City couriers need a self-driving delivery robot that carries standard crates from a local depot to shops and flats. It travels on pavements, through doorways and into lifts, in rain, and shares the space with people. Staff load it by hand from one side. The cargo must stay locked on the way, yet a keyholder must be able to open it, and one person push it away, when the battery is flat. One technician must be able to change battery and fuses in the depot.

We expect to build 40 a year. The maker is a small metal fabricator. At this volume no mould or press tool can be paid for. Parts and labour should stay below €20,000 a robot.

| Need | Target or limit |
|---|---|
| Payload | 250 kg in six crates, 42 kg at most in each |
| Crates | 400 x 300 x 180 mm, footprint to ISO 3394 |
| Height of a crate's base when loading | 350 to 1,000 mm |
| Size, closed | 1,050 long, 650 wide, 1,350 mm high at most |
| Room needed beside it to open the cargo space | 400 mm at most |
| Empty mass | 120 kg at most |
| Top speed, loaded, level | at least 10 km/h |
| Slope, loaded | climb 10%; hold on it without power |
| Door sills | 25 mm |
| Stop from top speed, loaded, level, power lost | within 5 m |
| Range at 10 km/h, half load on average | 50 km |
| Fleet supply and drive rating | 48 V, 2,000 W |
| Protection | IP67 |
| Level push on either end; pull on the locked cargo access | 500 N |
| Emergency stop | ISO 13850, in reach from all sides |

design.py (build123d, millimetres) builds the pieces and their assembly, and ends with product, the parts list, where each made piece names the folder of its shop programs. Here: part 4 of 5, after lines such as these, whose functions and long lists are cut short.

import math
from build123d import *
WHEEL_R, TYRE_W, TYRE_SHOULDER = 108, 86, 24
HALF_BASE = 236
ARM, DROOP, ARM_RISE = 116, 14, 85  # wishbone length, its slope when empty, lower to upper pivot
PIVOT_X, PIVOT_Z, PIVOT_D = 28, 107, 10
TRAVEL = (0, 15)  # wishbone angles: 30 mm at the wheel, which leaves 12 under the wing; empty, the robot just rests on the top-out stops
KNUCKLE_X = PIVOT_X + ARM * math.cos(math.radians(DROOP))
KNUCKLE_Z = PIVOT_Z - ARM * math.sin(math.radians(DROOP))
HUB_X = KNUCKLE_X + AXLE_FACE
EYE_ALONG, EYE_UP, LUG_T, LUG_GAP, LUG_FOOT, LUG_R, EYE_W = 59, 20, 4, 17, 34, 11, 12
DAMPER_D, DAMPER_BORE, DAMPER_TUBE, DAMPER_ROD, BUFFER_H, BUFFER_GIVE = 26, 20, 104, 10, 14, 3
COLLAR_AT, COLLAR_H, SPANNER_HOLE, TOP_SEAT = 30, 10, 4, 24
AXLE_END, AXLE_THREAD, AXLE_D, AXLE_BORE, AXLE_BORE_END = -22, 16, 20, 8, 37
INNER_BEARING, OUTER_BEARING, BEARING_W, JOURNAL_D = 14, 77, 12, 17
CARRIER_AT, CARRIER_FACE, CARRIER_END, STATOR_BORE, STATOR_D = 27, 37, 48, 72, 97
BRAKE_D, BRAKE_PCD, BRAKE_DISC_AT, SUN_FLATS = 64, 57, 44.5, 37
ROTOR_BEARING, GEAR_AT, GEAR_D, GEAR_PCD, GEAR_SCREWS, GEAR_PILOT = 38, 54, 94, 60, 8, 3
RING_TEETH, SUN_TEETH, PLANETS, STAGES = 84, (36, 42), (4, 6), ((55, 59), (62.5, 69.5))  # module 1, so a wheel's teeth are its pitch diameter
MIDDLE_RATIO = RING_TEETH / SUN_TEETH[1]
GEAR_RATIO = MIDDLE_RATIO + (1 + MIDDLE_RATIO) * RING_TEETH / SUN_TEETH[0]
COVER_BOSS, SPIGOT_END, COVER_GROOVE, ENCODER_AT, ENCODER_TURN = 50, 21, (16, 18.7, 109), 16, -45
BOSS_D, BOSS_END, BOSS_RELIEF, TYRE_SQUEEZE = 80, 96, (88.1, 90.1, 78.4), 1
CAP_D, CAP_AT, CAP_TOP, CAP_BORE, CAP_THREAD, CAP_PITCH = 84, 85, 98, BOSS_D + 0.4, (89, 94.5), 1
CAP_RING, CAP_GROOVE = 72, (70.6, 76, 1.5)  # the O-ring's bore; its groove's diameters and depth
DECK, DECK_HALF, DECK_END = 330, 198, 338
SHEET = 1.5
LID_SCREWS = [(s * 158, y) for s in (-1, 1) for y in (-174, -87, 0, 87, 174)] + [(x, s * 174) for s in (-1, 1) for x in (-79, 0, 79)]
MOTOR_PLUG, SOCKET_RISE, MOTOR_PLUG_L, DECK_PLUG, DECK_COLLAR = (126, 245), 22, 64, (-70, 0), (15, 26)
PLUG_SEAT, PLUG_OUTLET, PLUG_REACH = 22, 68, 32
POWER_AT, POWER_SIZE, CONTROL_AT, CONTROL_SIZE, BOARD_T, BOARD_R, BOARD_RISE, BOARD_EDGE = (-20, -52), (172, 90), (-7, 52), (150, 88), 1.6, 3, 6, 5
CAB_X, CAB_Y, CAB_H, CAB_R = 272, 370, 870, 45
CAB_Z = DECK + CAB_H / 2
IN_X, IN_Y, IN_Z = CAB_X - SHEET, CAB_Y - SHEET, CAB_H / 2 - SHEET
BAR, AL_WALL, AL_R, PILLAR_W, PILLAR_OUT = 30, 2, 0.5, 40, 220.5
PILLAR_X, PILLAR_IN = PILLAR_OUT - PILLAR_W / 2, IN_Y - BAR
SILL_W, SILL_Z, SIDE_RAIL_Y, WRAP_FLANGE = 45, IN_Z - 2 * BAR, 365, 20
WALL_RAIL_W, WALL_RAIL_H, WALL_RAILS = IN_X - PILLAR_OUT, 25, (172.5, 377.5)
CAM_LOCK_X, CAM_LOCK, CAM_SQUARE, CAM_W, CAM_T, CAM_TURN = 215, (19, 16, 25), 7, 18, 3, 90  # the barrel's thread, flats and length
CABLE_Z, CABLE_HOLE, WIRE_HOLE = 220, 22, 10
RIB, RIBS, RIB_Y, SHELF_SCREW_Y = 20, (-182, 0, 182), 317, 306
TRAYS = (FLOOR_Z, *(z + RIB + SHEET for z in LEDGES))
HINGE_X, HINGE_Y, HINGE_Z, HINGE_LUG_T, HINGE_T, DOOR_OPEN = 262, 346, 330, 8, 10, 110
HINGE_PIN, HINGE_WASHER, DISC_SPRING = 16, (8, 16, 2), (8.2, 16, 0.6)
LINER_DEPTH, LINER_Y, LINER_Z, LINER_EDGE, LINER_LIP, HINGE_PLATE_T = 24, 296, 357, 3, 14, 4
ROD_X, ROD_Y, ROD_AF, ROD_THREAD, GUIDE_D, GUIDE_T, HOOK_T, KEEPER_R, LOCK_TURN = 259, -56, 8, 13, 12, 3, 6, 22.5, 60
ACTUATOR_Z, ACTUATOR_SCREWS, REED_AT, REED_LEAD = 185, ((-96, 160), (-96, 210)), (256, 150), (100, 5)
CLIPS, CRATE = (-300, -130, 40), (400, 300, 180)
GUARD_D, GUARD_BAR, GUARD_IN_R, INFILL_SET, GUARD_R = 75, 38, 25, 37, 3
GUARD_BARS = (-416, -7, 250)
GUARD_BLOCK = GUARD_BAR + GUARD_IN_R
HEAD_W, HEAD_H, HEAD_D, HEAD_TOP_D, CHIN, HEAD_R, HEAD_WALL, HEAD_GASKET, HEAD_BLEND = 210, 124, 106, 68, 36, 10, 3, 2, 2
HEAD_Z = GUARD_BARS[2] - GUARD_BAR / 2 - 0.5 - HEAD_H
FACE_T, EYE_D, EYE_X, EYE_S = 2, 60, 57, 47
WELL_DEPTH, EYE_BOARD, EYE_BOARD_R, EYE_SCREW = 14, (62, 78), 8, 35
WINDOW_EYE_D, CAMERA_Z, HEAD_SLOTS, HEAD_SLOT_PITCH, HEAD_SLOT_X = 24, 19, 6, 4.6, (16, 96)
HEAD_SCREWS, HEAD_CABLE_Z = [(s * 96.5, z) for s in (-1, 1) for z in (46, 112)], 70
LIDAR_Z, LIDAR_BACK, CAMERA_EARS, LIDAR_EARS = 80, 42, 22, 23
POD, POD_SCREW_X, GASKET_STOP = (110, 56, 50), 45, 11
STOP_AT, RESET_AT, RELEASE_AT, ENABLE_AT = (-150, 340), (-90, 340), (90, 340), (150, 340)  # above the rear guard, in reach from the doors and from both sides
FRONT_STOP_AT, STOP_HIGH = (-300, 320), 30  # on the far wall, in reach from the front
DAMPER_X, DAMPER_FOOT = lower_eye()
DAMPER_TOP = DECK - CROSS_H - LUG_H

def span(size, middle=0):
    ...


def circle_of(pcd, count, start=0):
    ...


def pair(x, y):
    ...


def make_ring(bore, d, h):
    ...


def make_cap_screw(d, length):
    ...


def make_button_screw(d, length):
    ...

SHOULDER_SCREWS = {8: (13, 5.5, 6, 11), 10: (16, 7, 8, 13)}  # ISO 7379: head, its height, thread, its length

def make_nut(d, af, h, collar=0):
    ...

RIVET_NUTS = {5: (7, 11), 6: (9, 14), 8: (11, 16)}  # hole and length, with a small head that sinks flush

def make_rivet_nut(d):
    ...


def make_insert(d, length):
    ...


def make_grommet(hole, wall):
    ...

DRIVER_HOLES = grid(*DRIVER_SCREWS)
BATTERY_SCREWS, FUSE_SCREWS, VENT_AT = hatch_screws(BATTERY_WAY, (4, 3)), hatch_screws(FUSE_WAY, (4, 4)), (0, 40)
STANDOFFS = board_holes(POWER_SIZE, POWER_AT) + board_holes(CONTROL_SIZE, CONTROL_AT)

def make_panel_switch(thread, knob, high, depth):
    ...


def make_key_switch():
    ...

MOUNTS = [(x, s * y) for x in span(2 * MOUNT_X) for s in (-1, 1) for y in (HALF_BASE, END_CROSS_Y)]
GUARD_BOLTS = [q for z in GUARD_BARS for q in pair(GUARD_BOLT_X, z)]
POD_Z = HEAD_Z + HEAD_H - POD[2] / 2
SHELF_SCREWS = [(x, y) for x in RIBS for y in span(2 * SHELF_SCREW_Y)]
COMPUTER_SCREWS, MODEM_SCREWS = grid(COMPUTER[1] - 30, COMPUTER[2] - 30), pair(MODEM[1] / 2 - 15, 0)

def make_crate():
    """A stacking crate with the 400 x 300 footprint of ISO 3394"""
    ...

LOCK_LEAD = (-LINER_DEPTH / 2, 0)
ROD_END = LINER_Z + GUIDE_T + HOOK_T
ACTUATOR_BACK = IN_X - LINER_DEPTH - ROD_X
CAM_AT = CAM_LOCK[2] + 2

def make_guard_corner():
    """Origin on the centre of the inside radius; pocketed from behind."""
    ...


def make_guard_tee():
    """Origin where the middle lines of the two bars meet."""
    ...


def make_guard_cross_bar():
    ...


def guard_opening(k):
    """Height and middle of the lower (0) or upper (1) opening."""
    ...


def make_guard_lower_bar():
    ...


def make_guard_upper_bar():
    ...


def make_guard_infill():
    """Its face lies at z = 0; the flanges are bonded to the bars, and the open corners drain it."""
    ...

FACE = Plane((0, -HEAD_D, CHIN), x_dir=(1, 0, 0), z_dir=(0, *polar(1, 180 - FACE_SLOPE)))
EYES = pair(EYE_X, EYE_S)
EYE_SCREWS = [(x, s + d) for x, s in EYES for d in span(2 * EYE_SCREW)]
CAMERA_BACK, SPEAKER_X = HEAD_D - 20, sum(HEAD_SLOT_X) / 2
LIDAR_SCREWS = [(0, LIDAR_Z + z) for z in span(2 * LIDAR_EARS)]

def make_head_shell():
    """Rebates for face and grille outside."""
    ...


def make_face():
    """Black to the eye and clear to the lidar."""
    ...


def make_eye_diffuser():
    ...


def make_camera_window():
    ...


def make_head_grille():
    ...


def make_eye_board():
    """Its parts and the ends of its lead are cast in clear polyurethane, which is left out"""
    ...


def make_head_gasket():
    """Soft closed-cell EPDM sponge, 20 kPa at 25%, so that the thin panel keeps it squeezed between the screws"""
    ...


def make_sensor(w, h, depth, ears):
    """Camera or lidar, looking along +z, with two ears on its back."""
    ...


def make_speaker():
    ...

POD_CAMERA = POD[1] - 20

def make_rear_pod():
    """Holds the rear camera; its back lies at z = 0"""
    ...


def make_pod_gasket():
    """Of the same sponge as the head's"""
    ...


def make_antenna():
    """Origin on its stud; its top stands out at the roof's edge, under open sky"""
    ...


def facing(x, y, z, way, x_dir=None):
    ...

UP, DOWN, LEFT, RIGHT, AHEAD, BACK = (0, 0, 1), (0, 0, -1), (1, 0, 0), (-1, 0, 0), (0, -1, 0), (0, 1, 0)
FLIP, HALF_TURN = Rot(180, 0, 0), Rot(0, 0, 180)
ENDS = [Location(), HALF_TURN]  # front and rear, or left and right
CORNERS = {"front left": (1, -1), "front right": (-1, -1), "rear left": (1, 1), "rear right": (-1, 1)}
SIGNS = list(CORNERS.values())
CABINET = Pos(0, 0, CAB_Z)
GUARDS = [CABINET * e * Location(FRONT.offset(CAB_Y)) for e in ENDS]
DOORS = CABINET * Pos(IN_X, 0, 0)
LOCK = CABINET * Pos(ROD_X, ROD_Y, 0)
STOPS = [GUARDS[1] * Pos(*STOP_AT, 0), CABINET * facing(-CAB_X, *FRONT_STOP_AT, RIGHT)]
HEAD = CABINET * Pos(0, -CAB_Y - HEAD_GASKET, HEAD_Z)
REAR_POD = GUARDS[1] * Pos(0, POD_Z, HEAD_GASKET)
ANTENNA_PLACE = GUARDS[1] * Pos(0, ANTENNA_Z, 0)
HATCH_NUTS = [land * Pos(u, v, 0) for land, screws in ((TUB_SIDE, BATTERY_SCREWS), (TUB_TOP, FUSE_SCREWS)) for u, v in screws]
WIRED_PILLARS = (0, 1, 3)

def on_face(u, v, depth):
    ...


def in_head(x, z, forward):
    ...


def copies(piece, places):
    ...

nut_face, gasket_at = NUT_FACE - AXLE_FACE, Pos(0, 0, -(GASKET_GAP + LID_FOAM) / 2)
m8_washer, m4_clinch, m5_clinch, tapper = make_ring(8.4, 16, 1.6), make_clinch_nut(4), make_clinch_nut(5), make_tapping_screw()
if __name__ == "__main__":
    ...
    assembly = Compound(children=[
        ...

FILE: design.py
        *copies(make_ring(5.3, 15, 1.2), [LOCK * facing(0, 0, s * ROD_END, (0, 0, s)) for s in (-1, 1)]),  # Hook washer
        *copies(make_cap_screw(5, 12), [LOCK * facing(0, 0, s * (ROD_END + 1.2), (0, 0, s)) for s in (-1, 1)]),  # Hook screw

        *copies(make_guard_cross_bar(), [g * Pos(0, z, GUARD_D / 2) for g in GUARDS for z in GUARD_BARS]),  # Guard cross bar
        *copies(make_guard_corner(), [g * Pos(sx * (CAB_X - GUARD_BLOCK), GUARD_BARS[1 + sz] - sz * (GUARD_BLOCK - GUARD_BAR / 2), 0) * Rot(0, 0, 90 * k)
                                      for g in GUARDS for k, (sx, sz) in enumerate(((1, 1), (-1, 1), (-1, -1), (1, -1)))]),  # Guard corner
        *copies(make_guard_tee(), [g * Pos(0, GUARD_BARS[1], 0) * e * Pos(CAB_X - GUARD_BAR / 2, 0, 0) for g in GUARDS for e in ENDS]),  # Guard tee
        *copies(make_guard_lower_bar(), [g * Pos(s * (CAB_X - GUARD_BAR / 2), guard_opening(0)[1], GUARD_D / 2) for g in GUARDS for s in (1, -1)]),  # Guard lower bar
        *copies(make_guard_upper_bar(), [g * Pos(s * (CAB_X - GUARD_BAR / 2), guard_opening(1)[1], GUARD_D / 2) for g in GUARDS for s in (1, -1)]),  # Guard upper bar
        *copies(make_guard_infill(), [g * Pos(0, guard_opening(0)[1], GUARD_D - INFILL_SET) for g in GUARDS]),  # Guard infill
        *copies(make_rivet_nut(8), [g * facing(x, z, 0, DOWN) for g in GUARDS for x, z in GUARD_BOLTS]),  # Guard nut
        *copies(m8_washer, [g * facing(x, z, -SHEET - BAR, DOWN) for g in GUARDS for x, z in GUARD_BOLTS]),  # Guard washer
        *copies(make_cap_screw(8, 50), [g * facing(x, z, -SHEET - BAR - 1.6, DOWN) for g in GUARDS for x, z in GUARD_BOLTS]),  # Guard screw

        HEAD * make_head_shell(),  # Head shell-1
        in_head(0, 0, -HEAD_GASKET) * make_head_gasket(),  # Head gasket-1
        on_face(0, 0, FACE_T) * make_face(),  # Face-1
        *copies(make_eye_diffuser(), [on_face(u, v, FACE_T) for u, v in EYES]),  # Eye diffuser
        *copies(make_eye_board(), [on_face(u, v, WELL_DEPTH + BOARD_T) for u, v in EYES]),  # Eye board
        *copies(tapper, [on_face(u, v, WELL_DEPTH + BOARD_T) * FLIP for u, v in EYE_SCREWS]),  # Eye screw
        in_head(0, 0, HEAD_D - FACE_T) * make_head_grille(),  # Head grille-1
        *copies(make_camera_window(), [in_head(0, CAMERA_Z, HEAD_D - FACE_T), REAR_POD * Pos(0, -6, POD[1] - FACE_T)]),  # Camera window
        *copies(make_sensor(34, 22, 14, CAMERA_EARS), [in_head(0, CAMERA_Z, CAMERA_BACK), REAR_POD * Pos(0, -6, POD_CAMERA)]),  # Depth camera
        in_head(0, LIDAR_Z, LIDAR_BACK) * Rot(0, 0, 90) * make_sensor(24, 32, 30, LIDAR_EARS),  # Lidar-1
        *copies(tapper, [in_head(x, z, CAMERA_BACK) * FLIP for x, z in pair(CAMERA_EARS, CAMERA_Z)] + [in_head(x, z, LIDAR_BACK) * FLIP for x, z in LIDAR_SCREWS]
                + [REAR_POD * facing(x, z, POD_CAMERA, DOWN) for x, z in pair(CAMERA_EARS, -6)]),  # Sensor screw
        *copies(make_speaker(), [in_head(x, CAMERA_Z, HEAD_D - FACE_T - HEAD_WALL) for x in span(2 * SPEAKER_X)]),  # Speaker
        *copies(make_insert(5, 8), [in_head(x, z, -HEAD_GASKET) * FLIP for x, z in HEAD_SCREWS] + [REAR_POD * facing(x, z, -HEAD_GASKET, DOWN) for x, z in pair(POD_SCREW_X, 0)]),  # Head insert
        *copies(make_button_screw(5, 10), [in_head(x, z, -HEAD_GASKET - SHEET) * FLIP for x, z in HEAD_SCREWS] + [REAR_POD * facing(x, z, -HEAD_GASKET - SHEET, DOWN) for x, z in pair(POD_SCREW_X, 0)]),  # Head screw
        *copies(make_grommet(CABLE_HOLE, AL_WALL), [g * facing(0, z, -SHEET, DOWN) for g, z in zip(GUARDS, (HEAD_Z + HEAD_CABLE_Z, POD_Z))]
                + [CABINET * facing(sx * PILLAR_X + s * PILLAR_W / 2, sy * (IN_Y - BAR / 2), CABLE_Z, (s, 0, 0)) for s in (-1, 1) for sx, sy in (SIGNS[k] for k in WIRED_PILLARS)]
                + [CABINET * facing(-PILLAR_OUT - WALL_RAIL_W / 2, 0, z + s * WALL_RAIL_H / 2, (0, 0, s)) for s in (-1, 1) for z in WALL_RAILS]),  # Grommet
        *copies(make_grommet(WIRE_HOLE, AL_WALL), [DOORS * facing(LOCK_LEAD[0], SHEET - LINER_Y, LOCK_LEAD[1], BACK)]
                + [CABINET * facing(PILLAR_OUT, y, SILL_Z + BAR / 2 + z, RIGHT) for y, z in pair(*REED_LEAD)]),  # Small grommet
        REAR_POD * make_rear_pod(),  # Rear pod-1
        REAR_POD * Pos(0, 0, -HEAD_GASKET) * make_pod_gasket(),  # Pod gasket-1
        ANTENNA_PLACE * make_antenna(),  # Antenna-1
        ANTENNA_PLACE * Pos(0, 0, -SHEET) * FLIP * make_nut(16, 19, 5),  # Plug nut-1
        *copies(make_panel_switch(22, 40, STOP_HIGH, 36), STOPS),  # Stop button
        *copies(make_nut(22, 27, 5), [s * Pos(0, 0, -SHEET) * FLIP for s in STOPS]),  # Stop button nut
        GUARDS[1] * Pos(*RESET_AT, 0) * make_panel_switch(19, 16, 9, 24),  # Reset button-1
        GUARDS[1] * Pos(*RELEASE_AT, 0) * make_panel_switch(19, 16, 9, 24),  # Brake release-1
        GUARDS[1] * Pos(*ENABLE_AT, 0) * make_key_switch(),  # Release key switch-1
        *copies(make_crate(), [CABINET * Pos(0, y, z) for z in TRAYS for y in span(CRATE[1] + 2)]),  # Crate
    ])

    def n(piece, *numbers):
        return [f"{piece}-{k}" for k in numbers]

    def first(piece, count):
        return n(piece, *range(1, count + 1))

    def share(piece, k, count=1):
        """The copies of a piece that belong to corner, end or leaf k."""
        return n(piece, *range(k * count + 1, (k + 1) * count + 1))

    def each(k, *pieces):
        return [f"{piece}-{k + 1}" for piece in pieces]

    def made(material, finish, *names, **more):
        return {name: {"folder": name.lower().replace(" ", "_"), "material": material, "finish": finish, **more} for name in names}

    def bought(kind, *names, **more):
        return {name: {"bought": kind, **more} for name in names}

    def thread(male, d, pitch, start, end, at=(0, 0)):
        return {"male": male, "d": d, "pitch": pitch, "from": [*at, start], "to": [*at, end]}

    def shoulder_screw(d, length, name, grams):
        size, tail = SHOULDER_SCREWS[d][2:]
        return bought(f"shoulder screw ISO 7379 {d} x {length}", name, material="alloy steel 42CrMo4", finish="zinc steel", grams=grams,
                      threads=[thread(True, size, PITCH[size], -length, -length - tail)])

    def rivet_nut(d, *names, end="open"):
        return bought(f"rivet nut M{d}, knurled, small head, {end} end", *names, finish="zinc steel", grams={5: 1.6, 6: 4.9, 8: 5.6}[d], threads=[thread(False, d, PITCH[d], 0, -RIVET_NUTS[d][1])])

    def lock_nut(d, pitch, h, *names):
        return bought(f"panel lock nut M{d} x {pitch}", *names, finish="nickel", grams=h + 1, threads=[thread(False, d, pitch, 0, h)])

    PITCH = {3: 0.5, 4: 0.7, 5: 0.8, 6: 1, 8: 1.25}
    BLACK, GREY, SKIN, SECTION, TURNED = "#1d1d1f paint", "#c3c4c8 paint", "aluminium 5052-H32", "aluminium 6063-T6", "aluminium 6061-T6"
    GEAR_SET, BRAKE = "two-stage planetary gearbox 9:1, module 1, hollow suns, 100 N m", "spring-applied holding brake 24 V 8 W, 1.5 N m"
    DAMPER, ACTUATOR = "coil-over damper, 176 mm, 16 mm stroke, with bump buffer", "self-locking worm actuator 24 V 5 W with driver and end switches, hollow output, slip clutch 4 N m, IP67"
    QUARTER_TURN = "keyed cam lock 19 x 16 with dust shutter, quarter turn, key out only when locked, IP65"
    pieces = {
        **made("mild steel S235", BLACK, "Keel", "Tub bearer", "Frame rail", "Damper beam", "End beam", "Nose post", "Locating pin", "Inner sleeve", "Outer sleeve",
               "Bumper stay", "Bumper tube"),
        **made("structural steel S355", BLACK, "Bulkhead", "Shear web", "Damper lug", "Lower arm plate", "Upper arm plate", "Bumper foot"),
        **made("steel DC01", BLACK, "Side cover", "Nose", "Rear nose"),
        **made("aluminium 7075-T6", "black anodised aluminium", "Upright"),
        **made("aluminium 7075-T6", "aluminium", "Hinge arm"),
        **made("spring steel", BLACK, "Spring"),
        **made("alloy steel 42CrMo4", "zinc steel", "Axle"),
        **made("mild steel S235", "zinc steel", "Rotor bell"),
        **made(TURNED, "#2b2b2b paint", "Hub shell", "Hub cover"),
        **made(TURNED, "aluminium", "Stator carrier", "Hinge lug", "Keeper boss", "Post tie", "Crush sleeve"),
        **made(TURNED, "black anodised aluminium", "Spring collar"),
        **made(TURNED, "#303030 paint", "Hub cap"),
        **made(SKIN, "aluminium", "Tub lid", "Fuse cover", "Electronics deck", "Floor", "Shelf", "Service panel", "Hinge shim"),
        **made(SKIN, BLACK, "Tub", "Tub end", "Tub side", "Tub rim", "Battery door"),
        **made(SKIN, GREY, "Roof", "Body wrap", "Front panel", "Rear panel", "Edge strip", "Door jamb", "Door skin", "Front door liner", "Rear door liner", "Guard infill", "Overlap strip", "Lock hatch"),
        **made(SECTION, "aluminium", "Pillar", "End rail", "Roof rail", "Floor bearer", "Cross bearer", "Short bearer", "Joist", "Sill", "Header", "Wall rail", "Seal bar", "Seal post",
               "Ledge", "Shelf rib", "Battery runner"),
        **made(SECTION, BLACK, "Guard cross bar", "Guard lower bar", "Guard upper bar"),
        **made(TURNED, BLACK, "Guard corner", "Guard tee"),
        **made("PA12", "#1d1d1f plastic", "Skirt", "Charge block", "Grip", "Rod guide", "Head shell", "Head grille", "Rear pod"),
        **made("acrylic", "#26262c plastic", "Face"),
        **made("acrylic", "#2fc4ff plastic", "Eye diffuser"),
        **made("acrylic", "#3a3a40 plastic", "Camera window"),
        **made("foam", "black rubber", "Lid gasket", "Battery door gasket", "Fuse cover gasket", "Head gasket", "Pod gasket", "Battery pad", "Meeting pad"),
        **made("silicone", "#8f9298 rubber", "Driver pad"),
        **made("brass C360", "nickel", "Charge contact"),
        **made("stainless steel 304", "stainless steel", "Lock rod", "Lock hook", "Hinge plate"),
        **made("FR4", "green", "Power board", "Controller board", "Eye board"),

        **bought("puncture-proof foam-cored tyre 216 x 86, for a 128 rim", "Tyre", material="rubber NR", finish="#2a2826 rubber", grams=1450),
        **bought("frameless outer-rotor stator 48 V 500 W, 2700 rpm, 3.2 N m rated at 20 A, 11 peak at 70 A, with Hall sensors and 0.7 m of loose cores", "Stator", finish="copper", grams=520),
        **bought("frameless motor rotor, 20 magnets", "Magnet ring", finish="blackened steel", grams=140),
        **bought(GEAR_SET, "Sun shaft", finish="steel", grams=90),
        **bought(GEAR_SET, "Middle carrier", finish="steel", grams=180),
        **bought(GEAR_SET, "Planet carrier", finish="steel", grams=220),
        **bought(GEAR_SET, "Ring gear", finish="blackened steel", grams=400, threads=[thread(False, 4, 0.7, OUTER_BEARING, OUTER_BEARING - 4, q) for q in circle_of(GEAR_PCD, GEAR_SCREWS)]),
        **bought(BRAKE, "Brake coil", finish="zinc steel", grams=140, threads=[thread(False, 3, 0.5, CARRIER_FACE, CARRIER_FACE + 7, q) for q in circle_of(BRAKE_PCD, 3)]),
        **bought(BRAKE, "Brake disc", finish="brown plastic", grams=10),
        **bought("magnetic encoder ring 50 x 58, 64 poles", "Encoder ring", finish="blackened steel", grams=22),
        **bought("magnetic encoder read head 5 V, 4096 counts", "Encoder head", finish="black plastic", grams=6),
        **bought("BEARING 6004", "Inner bearing inner ring", "Inner bearing outer ring"),
        **bought("BEARING 6203", "Outer bearing inner ring", "Outer bearing outer ring"),
        **bought("BEARING 6804", "Rotor bearing inner ring", "Rotor bearing outer ring"),
        **bought("radial shaft seal 25 x 35 x 6", "Shaft seal", material="rubber NBR", finish="black rubber", grams=5),
        **bought(f"ORING {COVER_GROOVE[2]}x2", "Cover O-ring"),
        **bought(f"ORING {CAP_RING}x2", "Cap O-ring"),
        **bought("parallel key DIN 6885 5 x 5 x 10", "Axle key", finish="steel", grams=2),
        **bought("shim washer 20 x 24 x 1, picked from a set of 0.8 to 1.7 in steps of 0.05", "Bearing shim", finish="steel", grams=1),
        **bought("large washer ISO 7093 M8", "Axle end washer", finish="zinc steel", grams=6),
        **bought("large washer ISO 7093 M5", "Hook washer", finish="stainless steel", grams=1.5),
        **bought("wedge-locking washer pair M16", "Axle washer", finish="zinc steel", grams=13),
        **bought("washer DIN 1440 8 x 16 x 2", "Hinge washer", finish="zinc steel", grams=2.4),
        **bought("disc springs DIN 2093 B 16, three in series", "Hinge spring", material="spring steel", finish="zinc steel", grams=2),
        **bought("spacer ring 5.3 x 9 x 4", "Lid spacer", finish="stainless steel", grams=1.3),
        **bought(DAMPER, "Damper body", finish="black anodised aluminium", grams=130, threads=[thread(True, DAMPER_D, 1.5, 20, 60)]),
        **bought(DAMPER, "Damper rod", finish="blackened steel", grams=120),
        **bought(DAMPER, "Bump buffer", material="rubber NR", finish="black rubber", grams=6),
        **bought("flanged polymer bush 10 x 12 x 10", "Arm bush", material="acetal (POM)", finish="dark grey plastic", grams=0.7),
        **bought("flanged polymer bush 8 x 10 x 5.5", "Hinge bush", material="acetal (POM)", finish="dark grey plastic", grams=0.4),
        **shoulder_screw(10, 100, "Inner pivot screw", 76), **shoulder_screw(10, 50, "Outer pivot screw", 45), **shoulder_screw(10, LUG_GAP + 2 * LUG_T, "Damper screw", 30),
        **shoulder_screw(8, HINGE_PIN, "Hinge pin", 14), **shoulder_screw(8, 16, "Keeper", 14),
        **rivet_nut(8, "Deck nut", "Guard nut"), **rivet_nut(6, "Tub nut", end="closed"), **rivet_nut(5, "Tub hatch nut", end="closed"), **rivet_nut(5, "Rail nut", "Panel nut", "Floor nut"),
        **lock_nut(16, 1.5, 5, "Plug nut"), **lock_nut(20, 1.5, 5, "Gland nut"), **lock_nut(25, 1.5, 5, "Connector nut"), **lock_nut(19, 1, 3, "Switch nut"), **lock_nut(22, 1, 5, "Stop button nut"),
        **bought("weld nut DIN 929 M8", "Weld nut", material="mild steel S235", finish=BLACK, grams=5, threads=[thread(False, 8, 1.25, 0, 6.5)]),
        **bought("ISO7040 M8", "Pivot nut"), **bought("ISO4035 M16x1.5", "Axle nut"),
        **bought("ISO7089 M4", "Driver washer"), **bought("ISO7089 M8", "Mount washer", "Guard washer"),
        **bought("ISO4762 M3x16", "Brake screw"), **bought("ISO4762 M4x10", "Gear screw"), **bought("ISO4762 M4x12", "Hub screw"), **bought("ISO4762 M5x12", "Hook screw"),
        **bought("ISO4762 M4x14", "Contact screw"), **bought("ISO4762 M4x16", "Hinge screw"), **bought("ISO4762 M6x16", "Tub screw"), **bought("ISO4762 M8x20", "Bumper screw", finish="blackened steel"),
        **bought("ISO4762 M8x50", "Mount screw", "Guard screw"),
        **bought("ISO7380 M3x6", "Board screw"), **bought("ISO7380 M4x6", "Unit screw", "Block screw", "Hatch screw", "Cam screw"),
        **bought("ISO7380 M4x8", "Actuator screw"), **bought("ISO7380 M4x10", "Driver screw", "Computer screw"), **bought("ISO7380 M5x10", "Head screw", "Floor screw"), **bought("ISO7380 M5x12", "Lid screw"),
        **bought("ISO7380 M5x10", "Cover screw", finish="blackened steel"), **bought("ISO7380 M5x12", "Nose screw", "Panel screw", finish="blackened steel"),
        **bought("ISO7380 M5x8", "Shelf screw", "Resistor screw"), **bought("ISO7380 M8x16", "Axle end screw"),
        **bought("security button screw M5 x 16, pin in hexagon", "Tub hatch screw", finish="stainless steel", grams=3, threads=[thread(True, 5, 0.8, 0, -16)]),
        **bought("TAPPING 2.9x9.5", "Grip screw", "Eye screw", "Sensor screw"),
        **bought("CLINCH M4", "Unit nut", "Hatch nut"), **bought("CLINCH M5", "Lid nut", "Ledge nut"), **bought("STANDOFF M3x8", "Standoff"),
        **bought("INSERT M4x6", "Block insert"), **bought("INSERT M5x8", "Skirt insert", "Head insert"), **bought("MAGNET 10x3", "Door magnet"),
        **bought("cable gland M20 with a three-hole insert, IP68", "Charge gland", finish="black plastic", grams=12, threads=[thread(True, 20, 1.5, 0, -9)]),
        **bought("cable gland M20 with a two-hole insert, IP68", "Resistor gland", finish="black plastic", grams=12, threads=[thread(True, 20, 1.5, 0, -9)]),
        **bought("membrane vent plug M20, IP68", "Tub vent", finish="black plastic", grams=6, threads=[thread(True, 20, 1.5, 0, -9)]),
        **bought("closed-cell sponge strip 15 x 26, self-adhesive, joined into a frame", "Deck collar", material="foam", finish="black rubber", grams=50),
        **bought("tube end plug 22 x 2", "Bumper plug", material="HDPE", finish="#303030 plastic", grams=3),
        **bought("tube end plug 14 x 2", "Sleeve plug", material="HDPE", finish="#303030 plastic", grams=1),
        **bought("sealing grommet 10 x 5 for a 7 mm lead", "Lead seal", material="rubber NBR", finish="black rubber", grams=0.3),
        **bought("adhesive harness clip 16, standing off 25", "Harness clip", material="PA6", finish="black plastic", grams=3),
        **bought("cable grommet 22 x 2", "Grommet", material="rubber EPDM", finish="black rubber", grams=1),
        **bought("cable grommet 10 x 2", "Small grommet", material="rubber EPDM", finish="black rubber", grams=0.4),
        **bought("hollow twin-bulb door seal 20 x 8 of EPDM sponge, vulcanised into a frame", "Door seal", material="foam", finish="black rubber", grams=190),
        **bought("hollow D seal 10 x 5, self-adhesive", "Meeting seal", material="rubber EPDM", finish="black rubber", grams=15),
        **bought("lithium-ion battery 48 V 35 Ah with protection board, thermistor, CAN and 60 A fuse", "Battery", finish="#2062b8 plastic", grams=10500),
        **bought("latching battery plug, keyed and finger-proof, two poles 80 A and five for signals", "Battery plug", finish="black plastic", grams=45),
        **bought("lithium iron phosphate battery 25.6 V 0.6 Ah with protection board and charger for a 24 V supply", "Reserve battery", finish="#2062b8 plastic", grams=170),
        **bought("braking resistor 1.8 ohm 300 W, 2 kW for 5 s, in aluminium, with thermal cut-out, IP67", "Braking resistor", finish="black anodised aluminium", grams=680),
        **bought("dual servo motor driver 48 V, 2 x 25 A, 75 A peak, CAN, quick-stop input, two-channel safe torque off", "Motor driver", finish="black anodised aluminium", grams=480,
                 threads=[thread(False, 4, 0.7, 0, 10, q) for q in DRIVER_HOLES]),
        **bought("contactor 48 V 100 A, 24 V coil, with mirror contact", "Contactor", finish="black plastic", grams=180),
        **bought("DC-DC converter 48 V to 24 V 200 W", "Converter", finish="aluminium", grams=220),
        **bought("two-channel safety relay 24 V, monitored reset, two contacts that open at once and two after 2.5 s", "Safety relay", finish="#e8c21a plastic", grams=150),

        **bought("angled hybrid socket M23, keyed, 3 poles of 30 A (75 A for seconds) and 12 for signals, IP67", "Motor socket", finish="black plastic", grams=85, threads=[
            thread(True, 20, 1.5, 0, -10), {"male": True, "d": 23, "pitch": 1, "from": [PLUG_SEAT + 10, 0, SOCKET_RISE], "to": [PLUG_SEAT, 0, SOCKET_RISE]}]),
        **bought("hybrid plug M23 with coupling ring and crimp contacts, keyed, 3 poles of 30 A (75 A for seconds) and 12 for signals, IP67", "Motor plug", finish="black plastic", grams=100,
                 threads=[thread(False, 23, 1, PLUG_SEAT, PLUG_SEAT + 10)]),
        **bought("panel socket M23, 19 poles, keyed, IP67", "Deck socket", finish="nickel", grams=60, threads=[thread(True, 25, 1.5, 0, -10), thread(True, 23, 1, PLUG_SEAT + 10, PLUG_SEAT)]),
        **bought("angled plug M23 with coupling ring, 19 poles, keyed, IP67", "Deck plug", finish="nickel", grams=110, threads=[thread(False, 23, 1, PLUG_SEAT, PLUG_SEAT + 10)]),
        **bought("latching push switch 19 mm 48 V 2 A, IP67", "Main switch", finish="black plastic", grams=15, threads=[thread(True, 19, 1, 0, -10)]),
        **bought("momentary push switch 19 mm, two poles 24 V 3 A, IP67", "Brake release", "Reset button", finish="black plastic", grams=15, threads=[thread(True, 19, 1, 0, -10)]),
        **bought("key switch 19 mm, two poles 24 V 3 A, key out only when off, IP67", "Release key switch", finish="nickel", grams=30, threads=[thread(True, 19, 1, 0, -10)]),
        **bought("panel socket 19 mm with screw cap, two poles 24 V 10 A, keyed, IP67", "Rescue socket", finish="black plastic", grams=15, threads=[thread(True, 19, 1, 0, -10)]),
        **bought("emergency stop button 22 mm, two contacts 24 V, IP67", "Stop button", finish="#c0281e plastic", grams=45, threads=[thread(True, 22, 1, 0, -10)]),
        **bought("fanless computer with 2 x 2 W audio amplifier, 100 TOPS, 24 V 30 W, IP67", "Computer", finish="black anodised aluminium", grams=850, threads=[thread(False, 4, 0.7, 0, 10, q) for q in COMPUTER_SCREWS]),
        **bought("5G and Wi-Fi 6 modem with satellite receiver, 24 V 8 W, IP67", "Modem", finish="aluminium", grams=280, threads=[thread(False, 4, 0.7, 0, 10, q) for q in MODEM_SCREWS]),
        **bought("wall antenna for 5G, Wi-Fi and satellites, M16 stud, IP67", "Antenna", finish="black plastic", grams=120, threads=[thread(True, 16, 1.5, 0, -10)]),
        **bought("colour and depth camera 5 V 2 W, IP67", "Depth camera", finish="black plastic", grams=25),
        **bought("solid-state lidar 24 V 4 W, IP67", "Lidar", finish="black plastic", grams=50),
        **bought("waterproof speaker 8 ohm 2 W", "Speaker", finish="black plastic", grams=15),
        **bought("flanged reed contact 10 mm, 24 V, IP67", "Door contact", finish="white plastic", grams=4),
        **bought(ACTUATOR, "Lock actuator", finish="black plastic", grams=150, threads=[
            {"male": False, "d": 4, "pitch": 0.7, "from": [ACTUATOR_BACK, y - ROD_Y, z - ACTUATOR_Z], "to": [ACTUATOR_BACK + 9, y - ROD_Y, z - ACTUATOR_Z]}
            for y, z in ACTUATOR_SCREWS]),
        **bought(ACTUATOR, "Actuator hub", finish="brass", grams=25),
        **bought(QUARTER_TURN, "Release lock", finish="stainless steel", grams=35, threads=[thread(True, CAM_LOCK[0], 1, 0, CAM_LOCK[2])]),
        **bought(QUARTER_TURN, "Release core", finish="stainless steel", grams=22, threads=[thread(False, 4, 0.7, CAM_AT + CAM_T - 0.2, CAM_AT - 6)]),
        **bought(QUARTER_TURN, "Release cam", finish="stainless steel", grams=22),
        **bought("stacking crate 400 x 300 x 180", "Crate", material="PP", finish="#3f7d4e plastic", grams=800, prop=True),
    }
    pieces["Axle"]["threads"] = [thread(True, AXLE_THREAD, 1.5, AXLE_END, nut_face - 2.5)]
    pieces["Spring collar"]["threads"] = [thread(False, DAMPER_D, 1.5, 0, COLLAR_H)]
    pieces["Hub shell"]["threads"] = [thread(True, BOSS_D, CAP_PITCH, BOSS_END, BOSS_RELIEF[1])]
    pieces["Hub cap"]["threads"] = [thread(False, BOSS_D, CAP_PITCH, *CAP_THREAD)]

    bodies, joins, joints, loops, couples, stops, springs, drives = {"chassis": []}, [], [], [], [], [], [], []

    def join(kind, copies, *others):
        """Joins each of the copies to each of the others."""
        joins.extend([a, b, kind] for a in ([copies] if isinstance(copies, str) else copies) for b in others)

    def put(copies, way=None, travel=60):
        return {"put": [copies] if isinstance(copies, str) else copies, **({"from": list(way), "travel": travel} if way else {})}

    def fed(copies, *moves):
        """Comes in by several straight moves (way, travel), counted from its place outward."""
        return {**put(copies), "path": [[c * travel for c in way] for way, travel in moves]}

    def group(name, *steps):
        return {"group": name, "steps": list(steps)}

    def hinge(name, on, moves, at, axis, **more):
        joints.append({"name": name, "type": "hinge", "on": on, "moves": moves, "at": list(at), "axis": list(axis), **more})

    # Screws without a lock nut or wedge washer are set with thread locker.
    # The frame is MIG welded in a jig; its rivet nuts are set after coating.
    join("weld", first("Tub bearer", 4) + first("Bulkhead", 4), "Keel-1")
    join("weld", first("Bulkhead", 4) + first("Damper beam", 2) + first("End beam", 2), *first("Frame rail", 2))
    for k in range(2):
        join("weld", share("Nose post", k, 4) + share("Weld nut", k, 2), f"Bulkhead-{2 * k + 2}")
        join("weld", share("Damper lug", k + 2, 4), f"Damper beam-{k + 1}")
        join("weld", f"Shear web-{k + 1}", "Keel-1", f"Damper beam-{k + 1}", *share("Bulkhead", k, 2))
        join("weld", f"End beam-{k + 1}", f"Bulkhead-{2 * k + 2}")
        join("weld", *each(k, "Locating pin", "End beam"))
        join("crimp", share("Rail nut", k, 2), f"Frame rail-{k + 1}")
        join("weld", share("Bumper stay", k, 2), *each(k, "Bumper foot", "Bumper tube"))
        join("press", share("Bumper plug", k, 2), f"Bumper tube-{k + 1}")
        join("press", share("Skirt insert", k, 2), f"Skirt-{k + 1}")
    for k, (x, y) in enumerate(MOUNTS):
        join("crimp", f"Deck nut-{k + 1}", f"{'Damper' if abs(y) == HALF_BASE else 'End'} beam-{1 + (y > 0)}")
    for nut, bearer in zip(first("Tub nut", 4), n("Tub bearer", 4, 3, 1, 2)):
        join("crimp", nut, bearer)
    order = [
        put("Keel-1"), put(n("Tub bearer", 1, 2), LEFT), put(n("Tub bearer", 3, 4), RIGHT),
        *[step for k, (way, inward) in enumerate(((AHEAD, BACK), (BACK, AHEAD))) for step in (
            group(f"outer bulkhead {k + 1}", put(f"Bulkhead-{2 * k + 2}"), put(share("Weld nut", k, 2), inward), put(share("Nose post", k, 4), way)),
            group(f"damper beam {k + 1}", put(f"Damper beam-{k + 1}"), put(share("Damper lug", k + 2, 4), DOWN)),
            group(f"end beam {k + 1}", put(f"End beam-{k + 1}"), put(f"Locating pin-{k + 1}", UP)))],
        put(n("Bulkhead", 1, 3), UP), put(first("Shear web", 2), UP), put("@outer bulkhead 1", UP), put("@outer bulkhead 2", UP), put("Frame rail-1", LEFT), put("Frame rail-2", RIGHT),
        *[put(f"@{beam} beam {k}", UP) for beam in ("damper", "end") for k in (1, 2)],
        put(first("Deck nut", 8), UP), put(first("Tub nut", 4), UP), put(n("Rail nut", 1, 2), LEFT), put(n("Rail nut", 3, 4), RIGHT),
    ]

    for k, (corner, (sx, sy)) in enumerate(CORNERS.items()):
        out, inward, nose, middle, y = (sx, 0, 0), (-sx, 0, 0), (0, sy, 0), (0, -sy, 0), sy * HALF_BASE
        lower, upper, upright, wheel, rotor, stage, tube, piston = (f"{corner} {part}" for part in ("lower arm", "upper arm", "upright", "wheel", "rotor", "middle carrier", "damper", "damper rod"))
        rotor_rings = {ring: share(f"Rotor bearing {ring} ring", k, 2) for ring in ("inner", "outer")}
        for j, arm, plate in ((k, lower, f"Lower arm plate-{k + 1}"), (k + 4, upper, f"Upper arm plate-{k + 1}")):
            sleeves, bushes, lugs = each(j, "Inner sleeve", "Outer sleeve"), share("Arm bush", j, 4), share("Damper lug", k, 2) if j == k else []
            bodies[arm] = [plate, *sleeves, *bushes, *lugs]
            join("weld", sleeves + lugs, plate)
            join("press", bushes[:2], sleeves[0])
            join("press", bushes[2:], sleeves[1])
            order.append(group(arm, put(plate), put(sleeves[0], inward), put(sleeves[1], out), *([put(lugs, UP)] if lugs else []),
                               put(bushes[::2], (0, -sx, 0), 20), put(bushes[1::2], (0, sx, 0), 20)))
        bodies[lower] += [f"Damper screw-{k + 1}", f"Pivot nut-{k + 17}"]
        bodies[upright] = [*each(k, "Upright", "Axle", "Lead seal", "Axle washer", "Axle nut", "Inner bearing inner ring", "Outer bearing inner ring", "Encoder head", "Axle key", "Stator carrier", "Stator",
                                 "Brake coil", "Bearing shim", "Planet carrier", "Axle end washer", "Axle end screw"),
                           *share("Brake screw", k, 3), *rotor_rings["inner"], *n("Outer pivot screw", k + 1, k + 5), *n("Pivot nut", k + 9, k + 13)]
        bodies[wheel] = [*each(k, "Hub shell", "Hub cover", "Tyre", "Hub cap", "Cap O-ring", "Cover O-ring", "Shaft seal", "Encoder ring", "Ring gear", "Inner bearing outer ring", "Outer bearing outer ring"),
                         *share("Gear screw", k, GEAR_SCREWS), *share("Hub screw", k, 6)]
        bodies[rotor] = [*each(k, "Sun shaft", "Rotor bell", "Magnet ring", "Brake disc"), *rotor_rings["outer"]]
        bodies[stage] = each(k, "Middle carrier")
        bodies[tube], bodies[piston] = [f"Damper body-{k + 1}", *n("Spring collar", k + 1, k + 5)], each(k, "Damper rod", "Bump buffer")
        join("press", *each(k, "Lead seal", "Axle"))
        join("press", each(k, "Inner bearing outer ring", "Shaft seal"), f"Hub cover-{k + 1}")
        join("press", *each(k, "Outer bearing outer ring", "Hub shell"))
        join("glue", *each(k, "Tyre", "Hub shell"))
        join("press", rotor_rings["outer"], f"Sun shaft-{k + 1}")
        join("glue", each(k, "Stator", "Encoder head"), f"Stator carrier-{k + 1}")
        join("glue", each(k, "Magnet ring", "Sun shaft"), f"Rotor bell-{k + 1}")
        join("glue", *each(k, "Encoder ring", "Hub cover"))

        bump = (0, -sx, 0)
        hinge(f"{corner} suspension", "chassis", lower, (sx * PIVOT_X, y, PIVOT_Z), bump, range=list(TRAVEL), holds_by="load")
        hinge(f"{corner} upper pivot", "chassis", upper, (sx * PIVOT_X, y, PIVOT_Z + ARM_RISE), bump)
        hinge(f"{corner} knuckle", lower, upright, (sx * KNUCKLE_X, y, KNUCKLE_Z), bump)
        hinge(f"{corner} damper eye", "chassis", piston, (sx * DAMPER_X, y, DAMPER_TOP), bump)
        joints.append({"name": f"{corner} damper stroke", "type": "slide", "on": piston, "moves": tube, "at": [sx * DAMPER_X, y, DAMPER_FOOT + DAMPER_TUBE], "axis": list(UP)})
        hinge(wheel, upright, wheel, (sx * (HUB_X + INNER_BEARING), y, WHEEL_R), LEFT)
        hinge(rotor, upright, rotor, (sx * (HUB_X + ROTOR_BEARING), y, WHEEL_R), LEFT)
        hinge(stage, upright, stage, (sx * (HUB_X + STAGES[1][0]), y, WHEEL_R), LEFT)
        loops += [{"between": [upper, upright], "at": [sx * KNUCKLE_X, y, KNUCKLE_Z + ARM_RISE], "axis": list(bump)},
                  {"between": [tube, lower], "at": [sx * DAMPER_X, y, DAMPER_FOOT], "axis": list(bump)}]
        couples += [{"follows": rotor, "drive": wheel, "ratio": -GEAR_RATIO, "between": each(k, "Sun shaft", "Ring gear"), "unit": True},
                    {"follows": stage, "drive": wheel, "ratio": -MIDDLE_RATIO, "between": each(k, "Middle carrier", "Ring gear"), "unit": True}]
        stops += [{"joint": f"{corner} suspension", "at": at, "between": each(k, "Damper rod", "Damper body")} for at in TRAVEL]
        springs.append({"copy": f"Spring-{k + 1}", "from": [piston, [sx * DAMPER_X, y, DAMPER_TOP - TOP_SEAT]], "to": [tube, [sx * DAMPER_X, y, DAMPER_FOOT + COLLAR_AT + COLLAR_H]]})
        # Fully loaded, a 10% climb asks 11 N m a wheel, and a turn on the spot 58 on dry paving (friction 0.8) for a few seconds.
        # The motors stop it, on a ramp of 1.8 m/s2 and with 20 N m a wheel at most; the brakes close after that. The front pair so pulls 370 N, and with its
        # worst load, 42 kg crates in the front places only, it takes about 500 to pitch it over. The limits are 42 kg a crate, slopes of 10%, 6 km/h downhill, and close to people 0.2 m/s, or 0.1 downhill.
        # Fully loaded it stops from 12 km/h in 3.7 m and 2 s on the level, and from 6 km/h in 1.8 m down 10%.
        # The brakes give 13.5 N m a wheel and hold it on 13%. If all power fails, they alone stop it upright, in 4.5 m and 4.1 m.
        # Loaded, and leaning on its springs, it tips at about 0.25 g sideways, so the controller keeps bends under 0.12 g.
        drives.append({"joint": wheel, "by": each(k, "Stator", "Magnet ring"), "rated": 26, "peak": 90, "speed": 1770, "brake": True})

        # No plug lies in the hub. The cores of stator, brake and encoder are joined on the bench and end bare. Once the cover's bearing has passed the slot, they are
        # threaded in there one by one and drawn out of the stud as the carrier slides home. Jacket and seal go on over them, then upright, washer and nut;
        # last the contacts are crimped on and clicked into the motor plug. With the contacts pushed out, it all comes apart again.
        # The rotor's bearings are pressed into the bare sun shaft, which stands on the anvil; the finished rotor then slides into mesh with the planets.
        # Each hub's bearing shim is picked with a depth gauge, so that the clamped inner rings span what the seated outer rings do within 0.03, and the wheel bearings keep their play.
        order += [
            group(f"{corner} coil-over", put(each(k, "Damper rod", "Damper body", "Bump buffer")), put(f"Spring-{k + 1}", DOWN, 180), put(f"Spring collar-{k + 1}", DOWN), put(f"Spring collar-{k + 5}", DOWN)),
            group(f"{corner} cover", put(f"Hub cover-{k + 1}"), put(each(k, "Inner bearing inner ring", "Inner bearing outer ring"), out, 20), put(f"Shaft seal-{k + 1}", inward, 20),
                  put(f"Encoder ring-{k + 1}", out, 20), put(f"Cover O-ring-{k + 1}", out, 20)),
            group(f"{corner} stator", put(f"Stator carrier-{k + 1}"), put(f"Stator-{k + 1}", out, 30), put(each(k, "Brake coil", "Brake disc"), out, 30), put(share("Brake screw", k, 3), inward, 25),
                  put(f"Encoder head-{k + 1}", inward, 20)),
            group(f"{corner} bell", put(f"Rotor bell-{k + 1}"), put(f"Magnet ring-{k + 1}", inward, 30)),
            group(rotor, put(f"Sun shaft-{k + 1}"), *[put([rotor_rings["inner"][j], rotor_rings["outer"][j]], inward, 30) for j in (1, 0)], put(f"@{corner} bell", inward, 30)),
            group(f"{corner} gearing", put(each(k, "Ring gear", "Planet carrier", "Middle carrier")), put(f"@{rotor}", inward, 30)),
            group(f"{corner} rim", put(f"Hub shell-{k + 1}"), put(each(k, "Outer bearing inner ring", "Outer bearing outer ring"), inward, 90), put(f"Tyre-{k + 1}", inward, 90),
                  put(f"Cap O-ring-{k + 1}", out, 20)),
            group(f"{corner} hub", put(f"Axle-{k + 1}"), put(f"@{corner} cover", out, 100), put(f"Axle key-{k + 1}", bump, 80), put(f"@{corner} stator", out, 80), put(f"Lead seal-{k + 1}", inward, 20),
                  put(f"Bearing shim-{k + 1}", out), put(f"@{corner} gearing", out, 70), put(f"@{corner} rim", out, 100), put(share("Gear screw", k, GEAR_SCREWS), out, 30), put(share("Hub screw", k, 6), inward, 40),
                  put(f"Axle end washer-{k + 1}", out, 20), put(f"Axle end screw-{k + 1}", out, 25), put(f"Hub cap-{k + 1}", out, 20),
                  put(f"Upright-{k + 1}", inward, 40), put(f"Axle washer-{k + 1}", inward, 20), put(f"Axle nut-{k + 1}", inward, 20)),
            put(f"@{upper}", out, 200), put(f"Inner pivot screw-{k + 5}", nose, 120), put(f"Pivot nut-{k + 5}", middle, 20),
            put(f"@{corner} coil-over", DOWN, 220), put(f"Damper screw-{k + 5}", nose, 140), put(f"Pivot nut-{k + 21}", middle, 60),
            put(f"@{lower}", DOWN, 80), put(f"Inner pivot screw-{k + 1}", nose, 120), put(f"Pivot nut-{k + 1}", middle, 20),
            put(f"Damper screw-{k + 1}", nose, 100), put(f"Pivot nut-{k + 17}", middle, 60),
            put(f"@{corner} hub", out, 100), put(n("Outer pivot screw", k + 1, k + 5), nose, 100), put(n("Pivot nut", k + 9, k + 13), middle, 30),
        ]

    # The tub is bedded on sealant and screwed into closed nuts, so no water comes up its screw holes; the nuts of its hatches are set in sealant.
    # The battery comes out sideways, behind the far side cover; fuses and boards are reached from the cargo space. The cabinet stays on for both.
    lid_count, side_count = len(LID_SCREWS), len(BATTERY_SCREWS)
    nuts, spacers, screws = first("Tub hatch nut", len(HATCH_NUTS)), first("Lid spacer", lid_count + len(HATCH_NUTS))[lid_count:], first("Tub hatch screw", len(HATCH_NUTS))
    join("weld", [*first("Tub end", 2), "Tub side-1"], "Tub-1", "Tub rim-1")
    join("weld", first("Tub end", 2), "Tub side-1")
    join("weld", "Tub rim-1", "Tub-1")
    join("press", first("Lid nut", lid_count), "Tub rim-1")
    join("crimp", nuts[:side_count], "Tub side-1")
    join("crimp", nuts[side_count:], "Tub lid-1")
    join("glue", "Deck collar-1", "Tub lid-1")
    join("press", first("Standoff", len(STANDOFFS)) + first("Unit nut", 6), "Electronics deck-1")
    join("press", first("Block insert", 2), "Charge block-1")
    join("press", "Battery plug-1", "Battery-1")
    join("glue", "Reserve battery-1", "Electronics deck-1")
    join("glue", ["Keel-1", *first("Tub bearer", 4), *n("Battery pad", 1, 2), *n("Battery runner", 1, 2)], "Tub-1")
    join("glue", n("Battery runner", 3, 4), "Electronics deck-1")
    join("glue", n("Battery pad", 3, 4), "Battery door-1")
    order += [
        group("tub", put("Tub-1"), put("Tub end-1", AHEAD), put("Tub end-2", BACK), put("Tub side-1", RIGHT), put("Tub rim-1", UP), put(first("Lid nut", lid_count), DOWN, 20),
              put(nuts[:side_count], RIGHT, 30), put(n("Battery runner", 1, 2), UP, 200), put(n("Battery pad", 1, 2), RIGHT, 320),
              *[step for k, (way, inward) in enumerate(((AHEAD, BACK), (BACK, AHEAD))) for step in (
                  put(f"Driver pad-{k + 1}", inward), put(share("Driver washer", k, 4), inward), put(f"Motor driver-{k + 1}", inward), put(share("Driver screw", k, 4), way, 30))]),
        put("@tub", UP, 220), put("Resistor gland-1", AHEAD, 180), put("Gland nut-1", BACK, 20), put("Charge gland-1", BACK, 180), put("Gland nut-2", AHEAD, 20),
        *[step for k, (sx, sy) in enumerate(SIGNS) for step in (
            fed(f"Motor socket-{k + 1}", ((0, sy, 0), 12), ((sx, 0, 0), 150)), put(f"Gland nut-{k + 3}", (0, -sy, 0), 20), put(f"Motor plug-{k + 1}", DOWN, 160))],
        group("deck", put("Electronics deck-1"), put(first("Standoff", len(STANDOFFS)), DOWN, 20), put(first("Unit nut", 6), DOWN, 20), put(n("Battery runner", 3, 4), DOWN, 120), put("Reserve battery-1", BACK),
              put(["Power board-1", "Controller board-1", "Contactor-1", "Converter-1", "Safety relay-1"], UP), put(first("Board screw", len(STANDOFFS)), UP), put(first("Unit screw", 6), UP)),
        put("@deck", UP, 220), put(first("Tub screw", 4), UP, 220), put("Lid gasket-1", UP), put(first("Lid spacer", lid_count), UP),
        group("lid", put("Tub lid-1"), put(nuts[side_count:], UP, 30), put("Deck collar-1", UP)), put("@lid", UP), put(first("Lid screw", lid_count), UP),
        group("fuse cover", put("Fuse cover-1"), put("Deck socket-1", UP), put("Connector nut-1", DOWN)),
        put("Fuse cover gasket-1", UP), put(spacers[side_count:], UP), put("@fuse cover", UP), put(screws[side_count:], UP),
        group("battery door", put("Battery door-1"), put("Tub vent-1", RIGHT, 30), put("Gland nut-7", LEFT, 20), put(n("Battery pad", 3, 4), LEFT, 30)),
        put("Battery-1", RIGHT, 400), fed("Battery plug-1", (UP, 9), (RIGHT, 150)),
        put("Battery door gasket-1", RIGHT, 120), put(spacers[:side_count], RIGHT, 120), put("@battery door", RIGHT, 140), put(screws[:side_count], RIGHT, 120),
        put("Braking resistor-1", AHEAD), put(first("Resistor screw", 2), AHEAD),
        group("rear nose", put("Charge block-1"), put(first("Block insert", 2), AHEAD, 20), put(first("Charge contact", 2), BACK, 20), put(first("Contact screw", 4), AHEAD, 20),
              put("Rear nose-1", AHEAD), put(first("Block screw", 2), AHEAD, 20), put(["Main switch-1", "Rescue socket-1"], BACK), put(first("Switch nut", 2), AHEAD)),
    ]
    for k, (way, side) in enumerate(((AHEAD, LEFT), (BACK, RIGHT))):
        order += [
            group(f"bumper {k + 1}", put(f"Bumper foot-{k + 1}"), put(share("Bumper stay", k, 2), way), put(f"Bumper tube-{k + 1}", way),
                  put(f"Bumper plug-{2 * k + 1}", LEFT, 20), put(f"Bumper plug-{2 * k + 2}", RIGHT, 20)),
            put(f"@bumper {k + 1}", way, 100), put(share("Bumper screw", k, 2), way, 120),
            fed(("Nose-1", "@rear nose")[k], (way, 27), (UP, 240)), put(share("Nose screw", k, 4), way, 20),
            group(f"skirt {k + 1}", put(f"Skirt-{k + 1}"), put(share("Skirt insert", k, 2), side, 20), put(f"Side cover-{k + 1}", side), put(share("Cover screw", k, 4)[2:], side, 20)),
            put(f"@skirt {k + 1}", side, 100), put(share("Cover screw", k, 4)[:2], side, 20),
        ]

    # The skeleton and the guard frames are TIG welded; the skins are bonded on with an elastic adhesive that also seals them.
    for k in range(2):
        pillars = share("Pillar", k, 2)
        join("weld", n("End rail", k + 1, k + 3) + n("Ledge", k + 1, k + 3), *pillars)
        join("weld", [*first("Floor bearer", 2), f"Short bearer-{k + 1}"], f"End rail-{k + 1}")
        join("weld", [*first("Floor bearer", 2), f"Short bearer-{k + 1}"], f"Cross bearer-{k + 1}")
        join("weld", f"Joist-{3 * k + 1}", *first("Floor bearer", 2), f"Short bearer-{k + 1}", "Sill-1")
        join("weld", ["Roof rail-1", "Sill-1", "Header-1", *share("Hinge lug", k, 2)], pillars[0])
        join("weld", ["Roof rail-2", *first("Wall rail", 2)], pillars[1])
        join("weld", ["Sill-1", "Header-1", *share("Hinge lug", k, 2), *share("Seal post", k, 2)], f"Seal bar-{k + 1}")
        join("crimp", share("Panel nut", k, 2), f"Wall rail-{k + 1}")
        join("weld", f"Keeper boss-{k + 1}", ("Sill-1", "Header-1")[k])
        join("weld", f"Crush sleeve-{k + 21}", f"Short bearer-{k + 1}")
        join("press", f"Sleeve plug-{k + 1}", f"Crush sleeve-{k + 21}")
        join("glue", share("Shelf rib", k, len(RIBS)), f"Shelf-{k + 1}")
        join("glue", ("Front panel-1", "Rear panel-1")[k], *pillars, *n("End rail", k + 1, k + 3))
        join("glue", [f"Door jamb-{k + 1}", "Roof-1"], f"Edge strip-{2 * k + 1}")
        join("glue", ["Body wrap-1", "Roof-1"], f"Edge strip-{2 * k + 2}")
        join("rests", share("Crate", k + 1, 2), f"Shelf-{k + 1}")
        for j, nut in enumerate(share("Ledge nut", k, len(SHELF_SCREWS))):
            join("press", nut, f"Ledge-{2 * k + j % 2 + 1}")
        for j in range(4):
            join("weld", f"Guard corner-{4 * k + j + 1}", f"Guard cross bar-{3 * k + (3, 3, 1, 1)[j]}", f"Guard {'upper' if j < 2 else 'lower'} bar-{2 * k + (1, 2, 2, 1)[j]}")
        for j in (2 * k, 2 * k + 1):
            join("weld", f"Guard tee-{j + 1}", f"Guard cross bar-{3 * k + 2}", *each(j, "Guard lower bar", "Guard upper bar"))
            join("glue", *each(j, "Edge strip", "Pillar"))
            join("weld", f"Post tie-{j + 1}", f"Seal post-{j + 1}", pillars[0])
        for j in range(3 * k, 3 * k + 3):
            join("crimp", share("Guard nut", j, 2), f"Guard cross bar-{j + 1}")
        join("glue", f"Guard infill-{k + 1}", *share("Guard lower bar", k, 2), *n("Guard cross bar", 3 * k + 1, 3 * k + 2))
    join("glue", n("Joist", 2, 3), "Floor-1")
    join("crimp", "Floor nut-1", "Joist-1")
    join("crimp", "Floor nut-2", "Joist-4")
    join("glue", [c for piece in ("Floor bearer", "Cross bearer", "Short bearer", "Wall rail") for c in first(piece, 2)] + first("Harness clip", 3), "Body wrap-1")
    join("glue", first("Roof rail", 2) + n("End rail", 3, 4) + ["Wall rail-2"], "Roof-1")
    join("glue", ["Sill-1", "Header-1", *first("Seal bar", 2)], "Door seal-1")
    join("glue", first("Door contact", 2), "Header-1")
    join("rests", first("Crate", 2), "Floor-1")
    join("press", "Grommet-1", "Front panel-1")
    join("press", "Grommet-2", "Rear panel-1")
    join("press", "Small grommet-1", "Front door liner-1")
    join("press", n("Small grommet", 2, 3), "Header-1")
    for k, pillar in enumerate(WIRED_PILLARS):
        join("press", n("Grommet", k + 3, k + 6), f"Pillar-{pillar + 1}")
    for k in range(2):
        join("press", n("Grommet", k + 9, k + 11), f"Wall rail-{k + 1}")
        join("weld", share("Crush sleeve", k, 4), f"Floor bearer-{k + 1}")
    for k, pillar in enumerate((2, 1) * 3 + (3, 4) * 3):
        join("weld", f"Crush sleeve-{k + 9}", f"Pillar-{pillar}")
    join("glue", ["Face-1", "Head grille-1", "Camera window-1", *first("Eye diffuser", 2), *first("Speaker", 2)], "Head shell-1")
    join("glue", "Camera window-2", "Rear pod-1")
    join("press", first("Head insert", 4), "Head shell-1")
    join("press", n("Head insert", 5, 6), "Rear pod-1")

    for k, (leaf, liner, s) in enumerate((("front door", "Front door liner-1", -1), ("rear door", "Rear door liner-1", 1))):
        arms = share("Hinge arm", k, 2)
        bodies[leaf] = [liner, *each(k, "Door skin", "Grip", "Door magnet"), *arms, *share("Hinge bush", k, 4), *share("Hinge plate", k, 2), *share("Hinge shim", k, 2),
                        *share("Hinge screw", k, 4), *share("Grip screw", k, 2)]
        join("glue", each(k, "Door skin", "Door magnet") + share("Hinge plate", k, 2), liner)
        for j in (2 * k, 2 * k + 1):
            join("press", share("Hinge bush", j, 2), f"Hinge arm-{j + 1}")
        hinge(leaf, "chassis", leaf, (HINGE_X, s * HINGE_Y, CAB_Z), (0, 0, s), range=[0, DOOR_OPEN], holds_by=[f"Hinge washer-{2 * k + 1}", f"Hinge bush-{4 * k + 2}"],
              after={"lock": LOCK_TURN, **({"front door": DOOR_OPEN} if k else {})})
        stops += [{"joint": leaf, "at": 0, "between": [f"Door skin-{k + 1}", "Door seal-1"]}, {"joint": leaf, "at": DOOR_OPEN, "between": [arms[0], f"Seal bar-{k + 1}"]}]
    bodies["front door"] += ["Lock actuator-1", "Lock hatch-1", "Small grommet-1", *first("Actuator screw", 2), *first("Hatch nut", 4), *first("Hatch screw", 4)]
    bodies["rear door"] += ["Overlap strip-1", "Meeting seal-1", *first("Meeting pad", 2)]
    bodies["lock rod"] = ["Lock rod-1", "Actuator hub-1", *(c for piece in ("Rod guide", "Lock hook", "Hook washer", "Hook screw") for c in first(piece, 2))]
    join("glue", ["Rear door liner-1", "Meeting seal-1", *first("Meeting pad", 2)], "Overlap strip-1")
    join("press", first("Hatch nut", 4), "Front door liner-1")
    hinge("lock", "front door", "lock rod", (ROD_X, ROD_Y, CAB_Z), UP, range=[0, LOCK_TURN])
    drives.append({"joint": "lock", "by": ["Lock actuator-1", "Actuator hub-1"], "rated": 1.5, "peak": 3, "speed": 90, "brake": True})
    bodies["release cam"] = ["Release core-1", "Release cam-1", "Cam screw-1"]
    hinge("release lock", "chassis", "release cam", (CAM_LOCK_X, ROD_Y, DECK), UP, range=[0, CAM_TURN], holds_by=["Release lock-1", "Release core-1"])

    face_in, face_out = tuple(-FACE.z_dir), tuple(FACE.z_dir)
    order += [
        *[group(f"guard {k + 1}", put(f"Guard cross bar-{3 * k + 2}"), put(share("Guard tee", k, 2), way, 100), put(share("Guard lower bar", k, 2), DOWN), put(share("Guard upper bar", k, 2), UP),
                put(share("Guard corner", k, 4), way, 100), put(n("Guard cross bar", 3 * k + 1, 3 * k + 3), way, 100), put(share("Guard nut", k, 6), inward, 30), put(f"Guard infill-{k + 1}", way))
          for k, (way, inward) in enumerate(((AHEAD, BACK), (BACK, AHEAD)))],
        group("head", put("Head shell-1"), put(first("Head insert", 4), BACK, 20), put(first("Eye board", 2), face_in, 40), put(first("Eye screw", 4), face_in, 20),
              put(["Depth camera-1", *first("Speaker", 2)], BACK, 110), put(n("Sensor screw", 1, 2), BACK, 110), put("Lidar-1", BACK, 80), put(n("Sensor screw", 3, 4), BACK),
              put(first("Eye diffuser", 2), face_out, 20), put("Face-1", face_out, 20), put("Camera window-1", AHEAD, 20), put("Head grille-1", AHEAD, 20)),
        group("pod", put("Rear pod-1"), put(n("Head insert", 5, 6), AHEAD, 20), put("Depth camera-2", AHEAD), put(n("Sensor screw", 5, 6), AHEAD), put("Camera window-2", BACK, 20)),
        group("hatch", put("Lock hatch-1"), put(["Lock actuator-1", "Actuator hub-1"], LEFT), put(first("Actuator screw", 2), RIGHT, 20)),
        group("front leaf", put("Front door liner-1"), put(first("Hatch nut", 4), LEFT), put("Small grommet-1", BACK, 10), put("@hatch", RIGHT), put(first("Hatch screw", 4), RIGHT, 20),
              put("Lock rod-1", UP, 740), *[put(f"{piece}-{j + 1}", way, 20) for j, way in enumerate((DOWN, UP)) for piece in ("Rod guide", "Lock hook", "Hook washer", "Hook screw")],
              put("Grip-1", LEFT), put(share("Grip screw", 0, 2), RIGHT, 20), put("Door magnet-1", UP, 20), put(n("Hinge plate", 1, 2), LEFT)),
        group("rear leaf", put("Rear door liner-1"), put("Grip-2", LEFT), put(share("Grip screw", 1, 2), RIGHT, 20), put("Door magnet-2", UP, 20),
              put(n("Hinge plate", 3, 4), LEFT), put("Overlap strip-1", RIGHT), put("Meeting seal-1", AHEAD), put(first("Meeting pad", 2), LEFT)),
        group("computer", put("Service panel-1"), put(["Computer-1", "Modem-1"], RIGHT), put(first("Computer screw", 6), LEFT, 20)),
        *[group(f"shelf {k + 1}", put(f"Shelf-{k + 1}"), put(share("Shelf rib", k, len(RIBS)), DOWN)) for k in range(2)],
        group("floor", put("Floor-1"), put(n("Joist", 2, 3), DOWN)),
        *[group(f"swan neck {j + 1}", put(f"Hinge arm-{j + 1}"), put(f"Hinge bush-{2 * j + 1}", DOWN, 20), put(f"Hinge bush-{2 * j + 2}", UP, 20)) for j in range(4)],
        group("wrap", put("Body wrap-1"), put(first("Harness clip", 3), LEFT), put("Stop button-2", RIGHT), put("Stop button nut-2", LEFT),
              put(["Release lock-1", "Release core-1"], DOWN), put("Switch nut-6", UP), put("Release cam-1", UP), put("Cam screw-1", UP)),
        group("cabinet", put("Floor bearer-1"), put("End rail-1", AHEAD), put("End rail-2", BACK), put("Floor bearer-2", UP), put(first("Cross bearer", 2), UP), put(first("Short bearer", 2), UP),
              put(first("Crush sleeve", 8) + n("Crush sleeve", 21, 22), DOWN), put(n("Joist", 1, 4), UP),
              put(first("Pillar", 4), UP), put(n("Crush sleeve", *range(9, 15)), AHEAD), put(n("Crush sleeve", *range(15, 21)), BACK),
              put(n("End rail", 3, 4), UP), put(first("Roof rail", 2), UP), put(["Sill-1", "Header-1"], LEFT), put("Keeper boss-1", DOWN), put("Keeper boss-2", UP), put(first("Wall rail", 2), RIGHT),
              put(n("Ledge", 1, 3), BACK), put(n("Ledge", 2, 4), AHEAD), put(first("Seal bar", 2), LEFT),
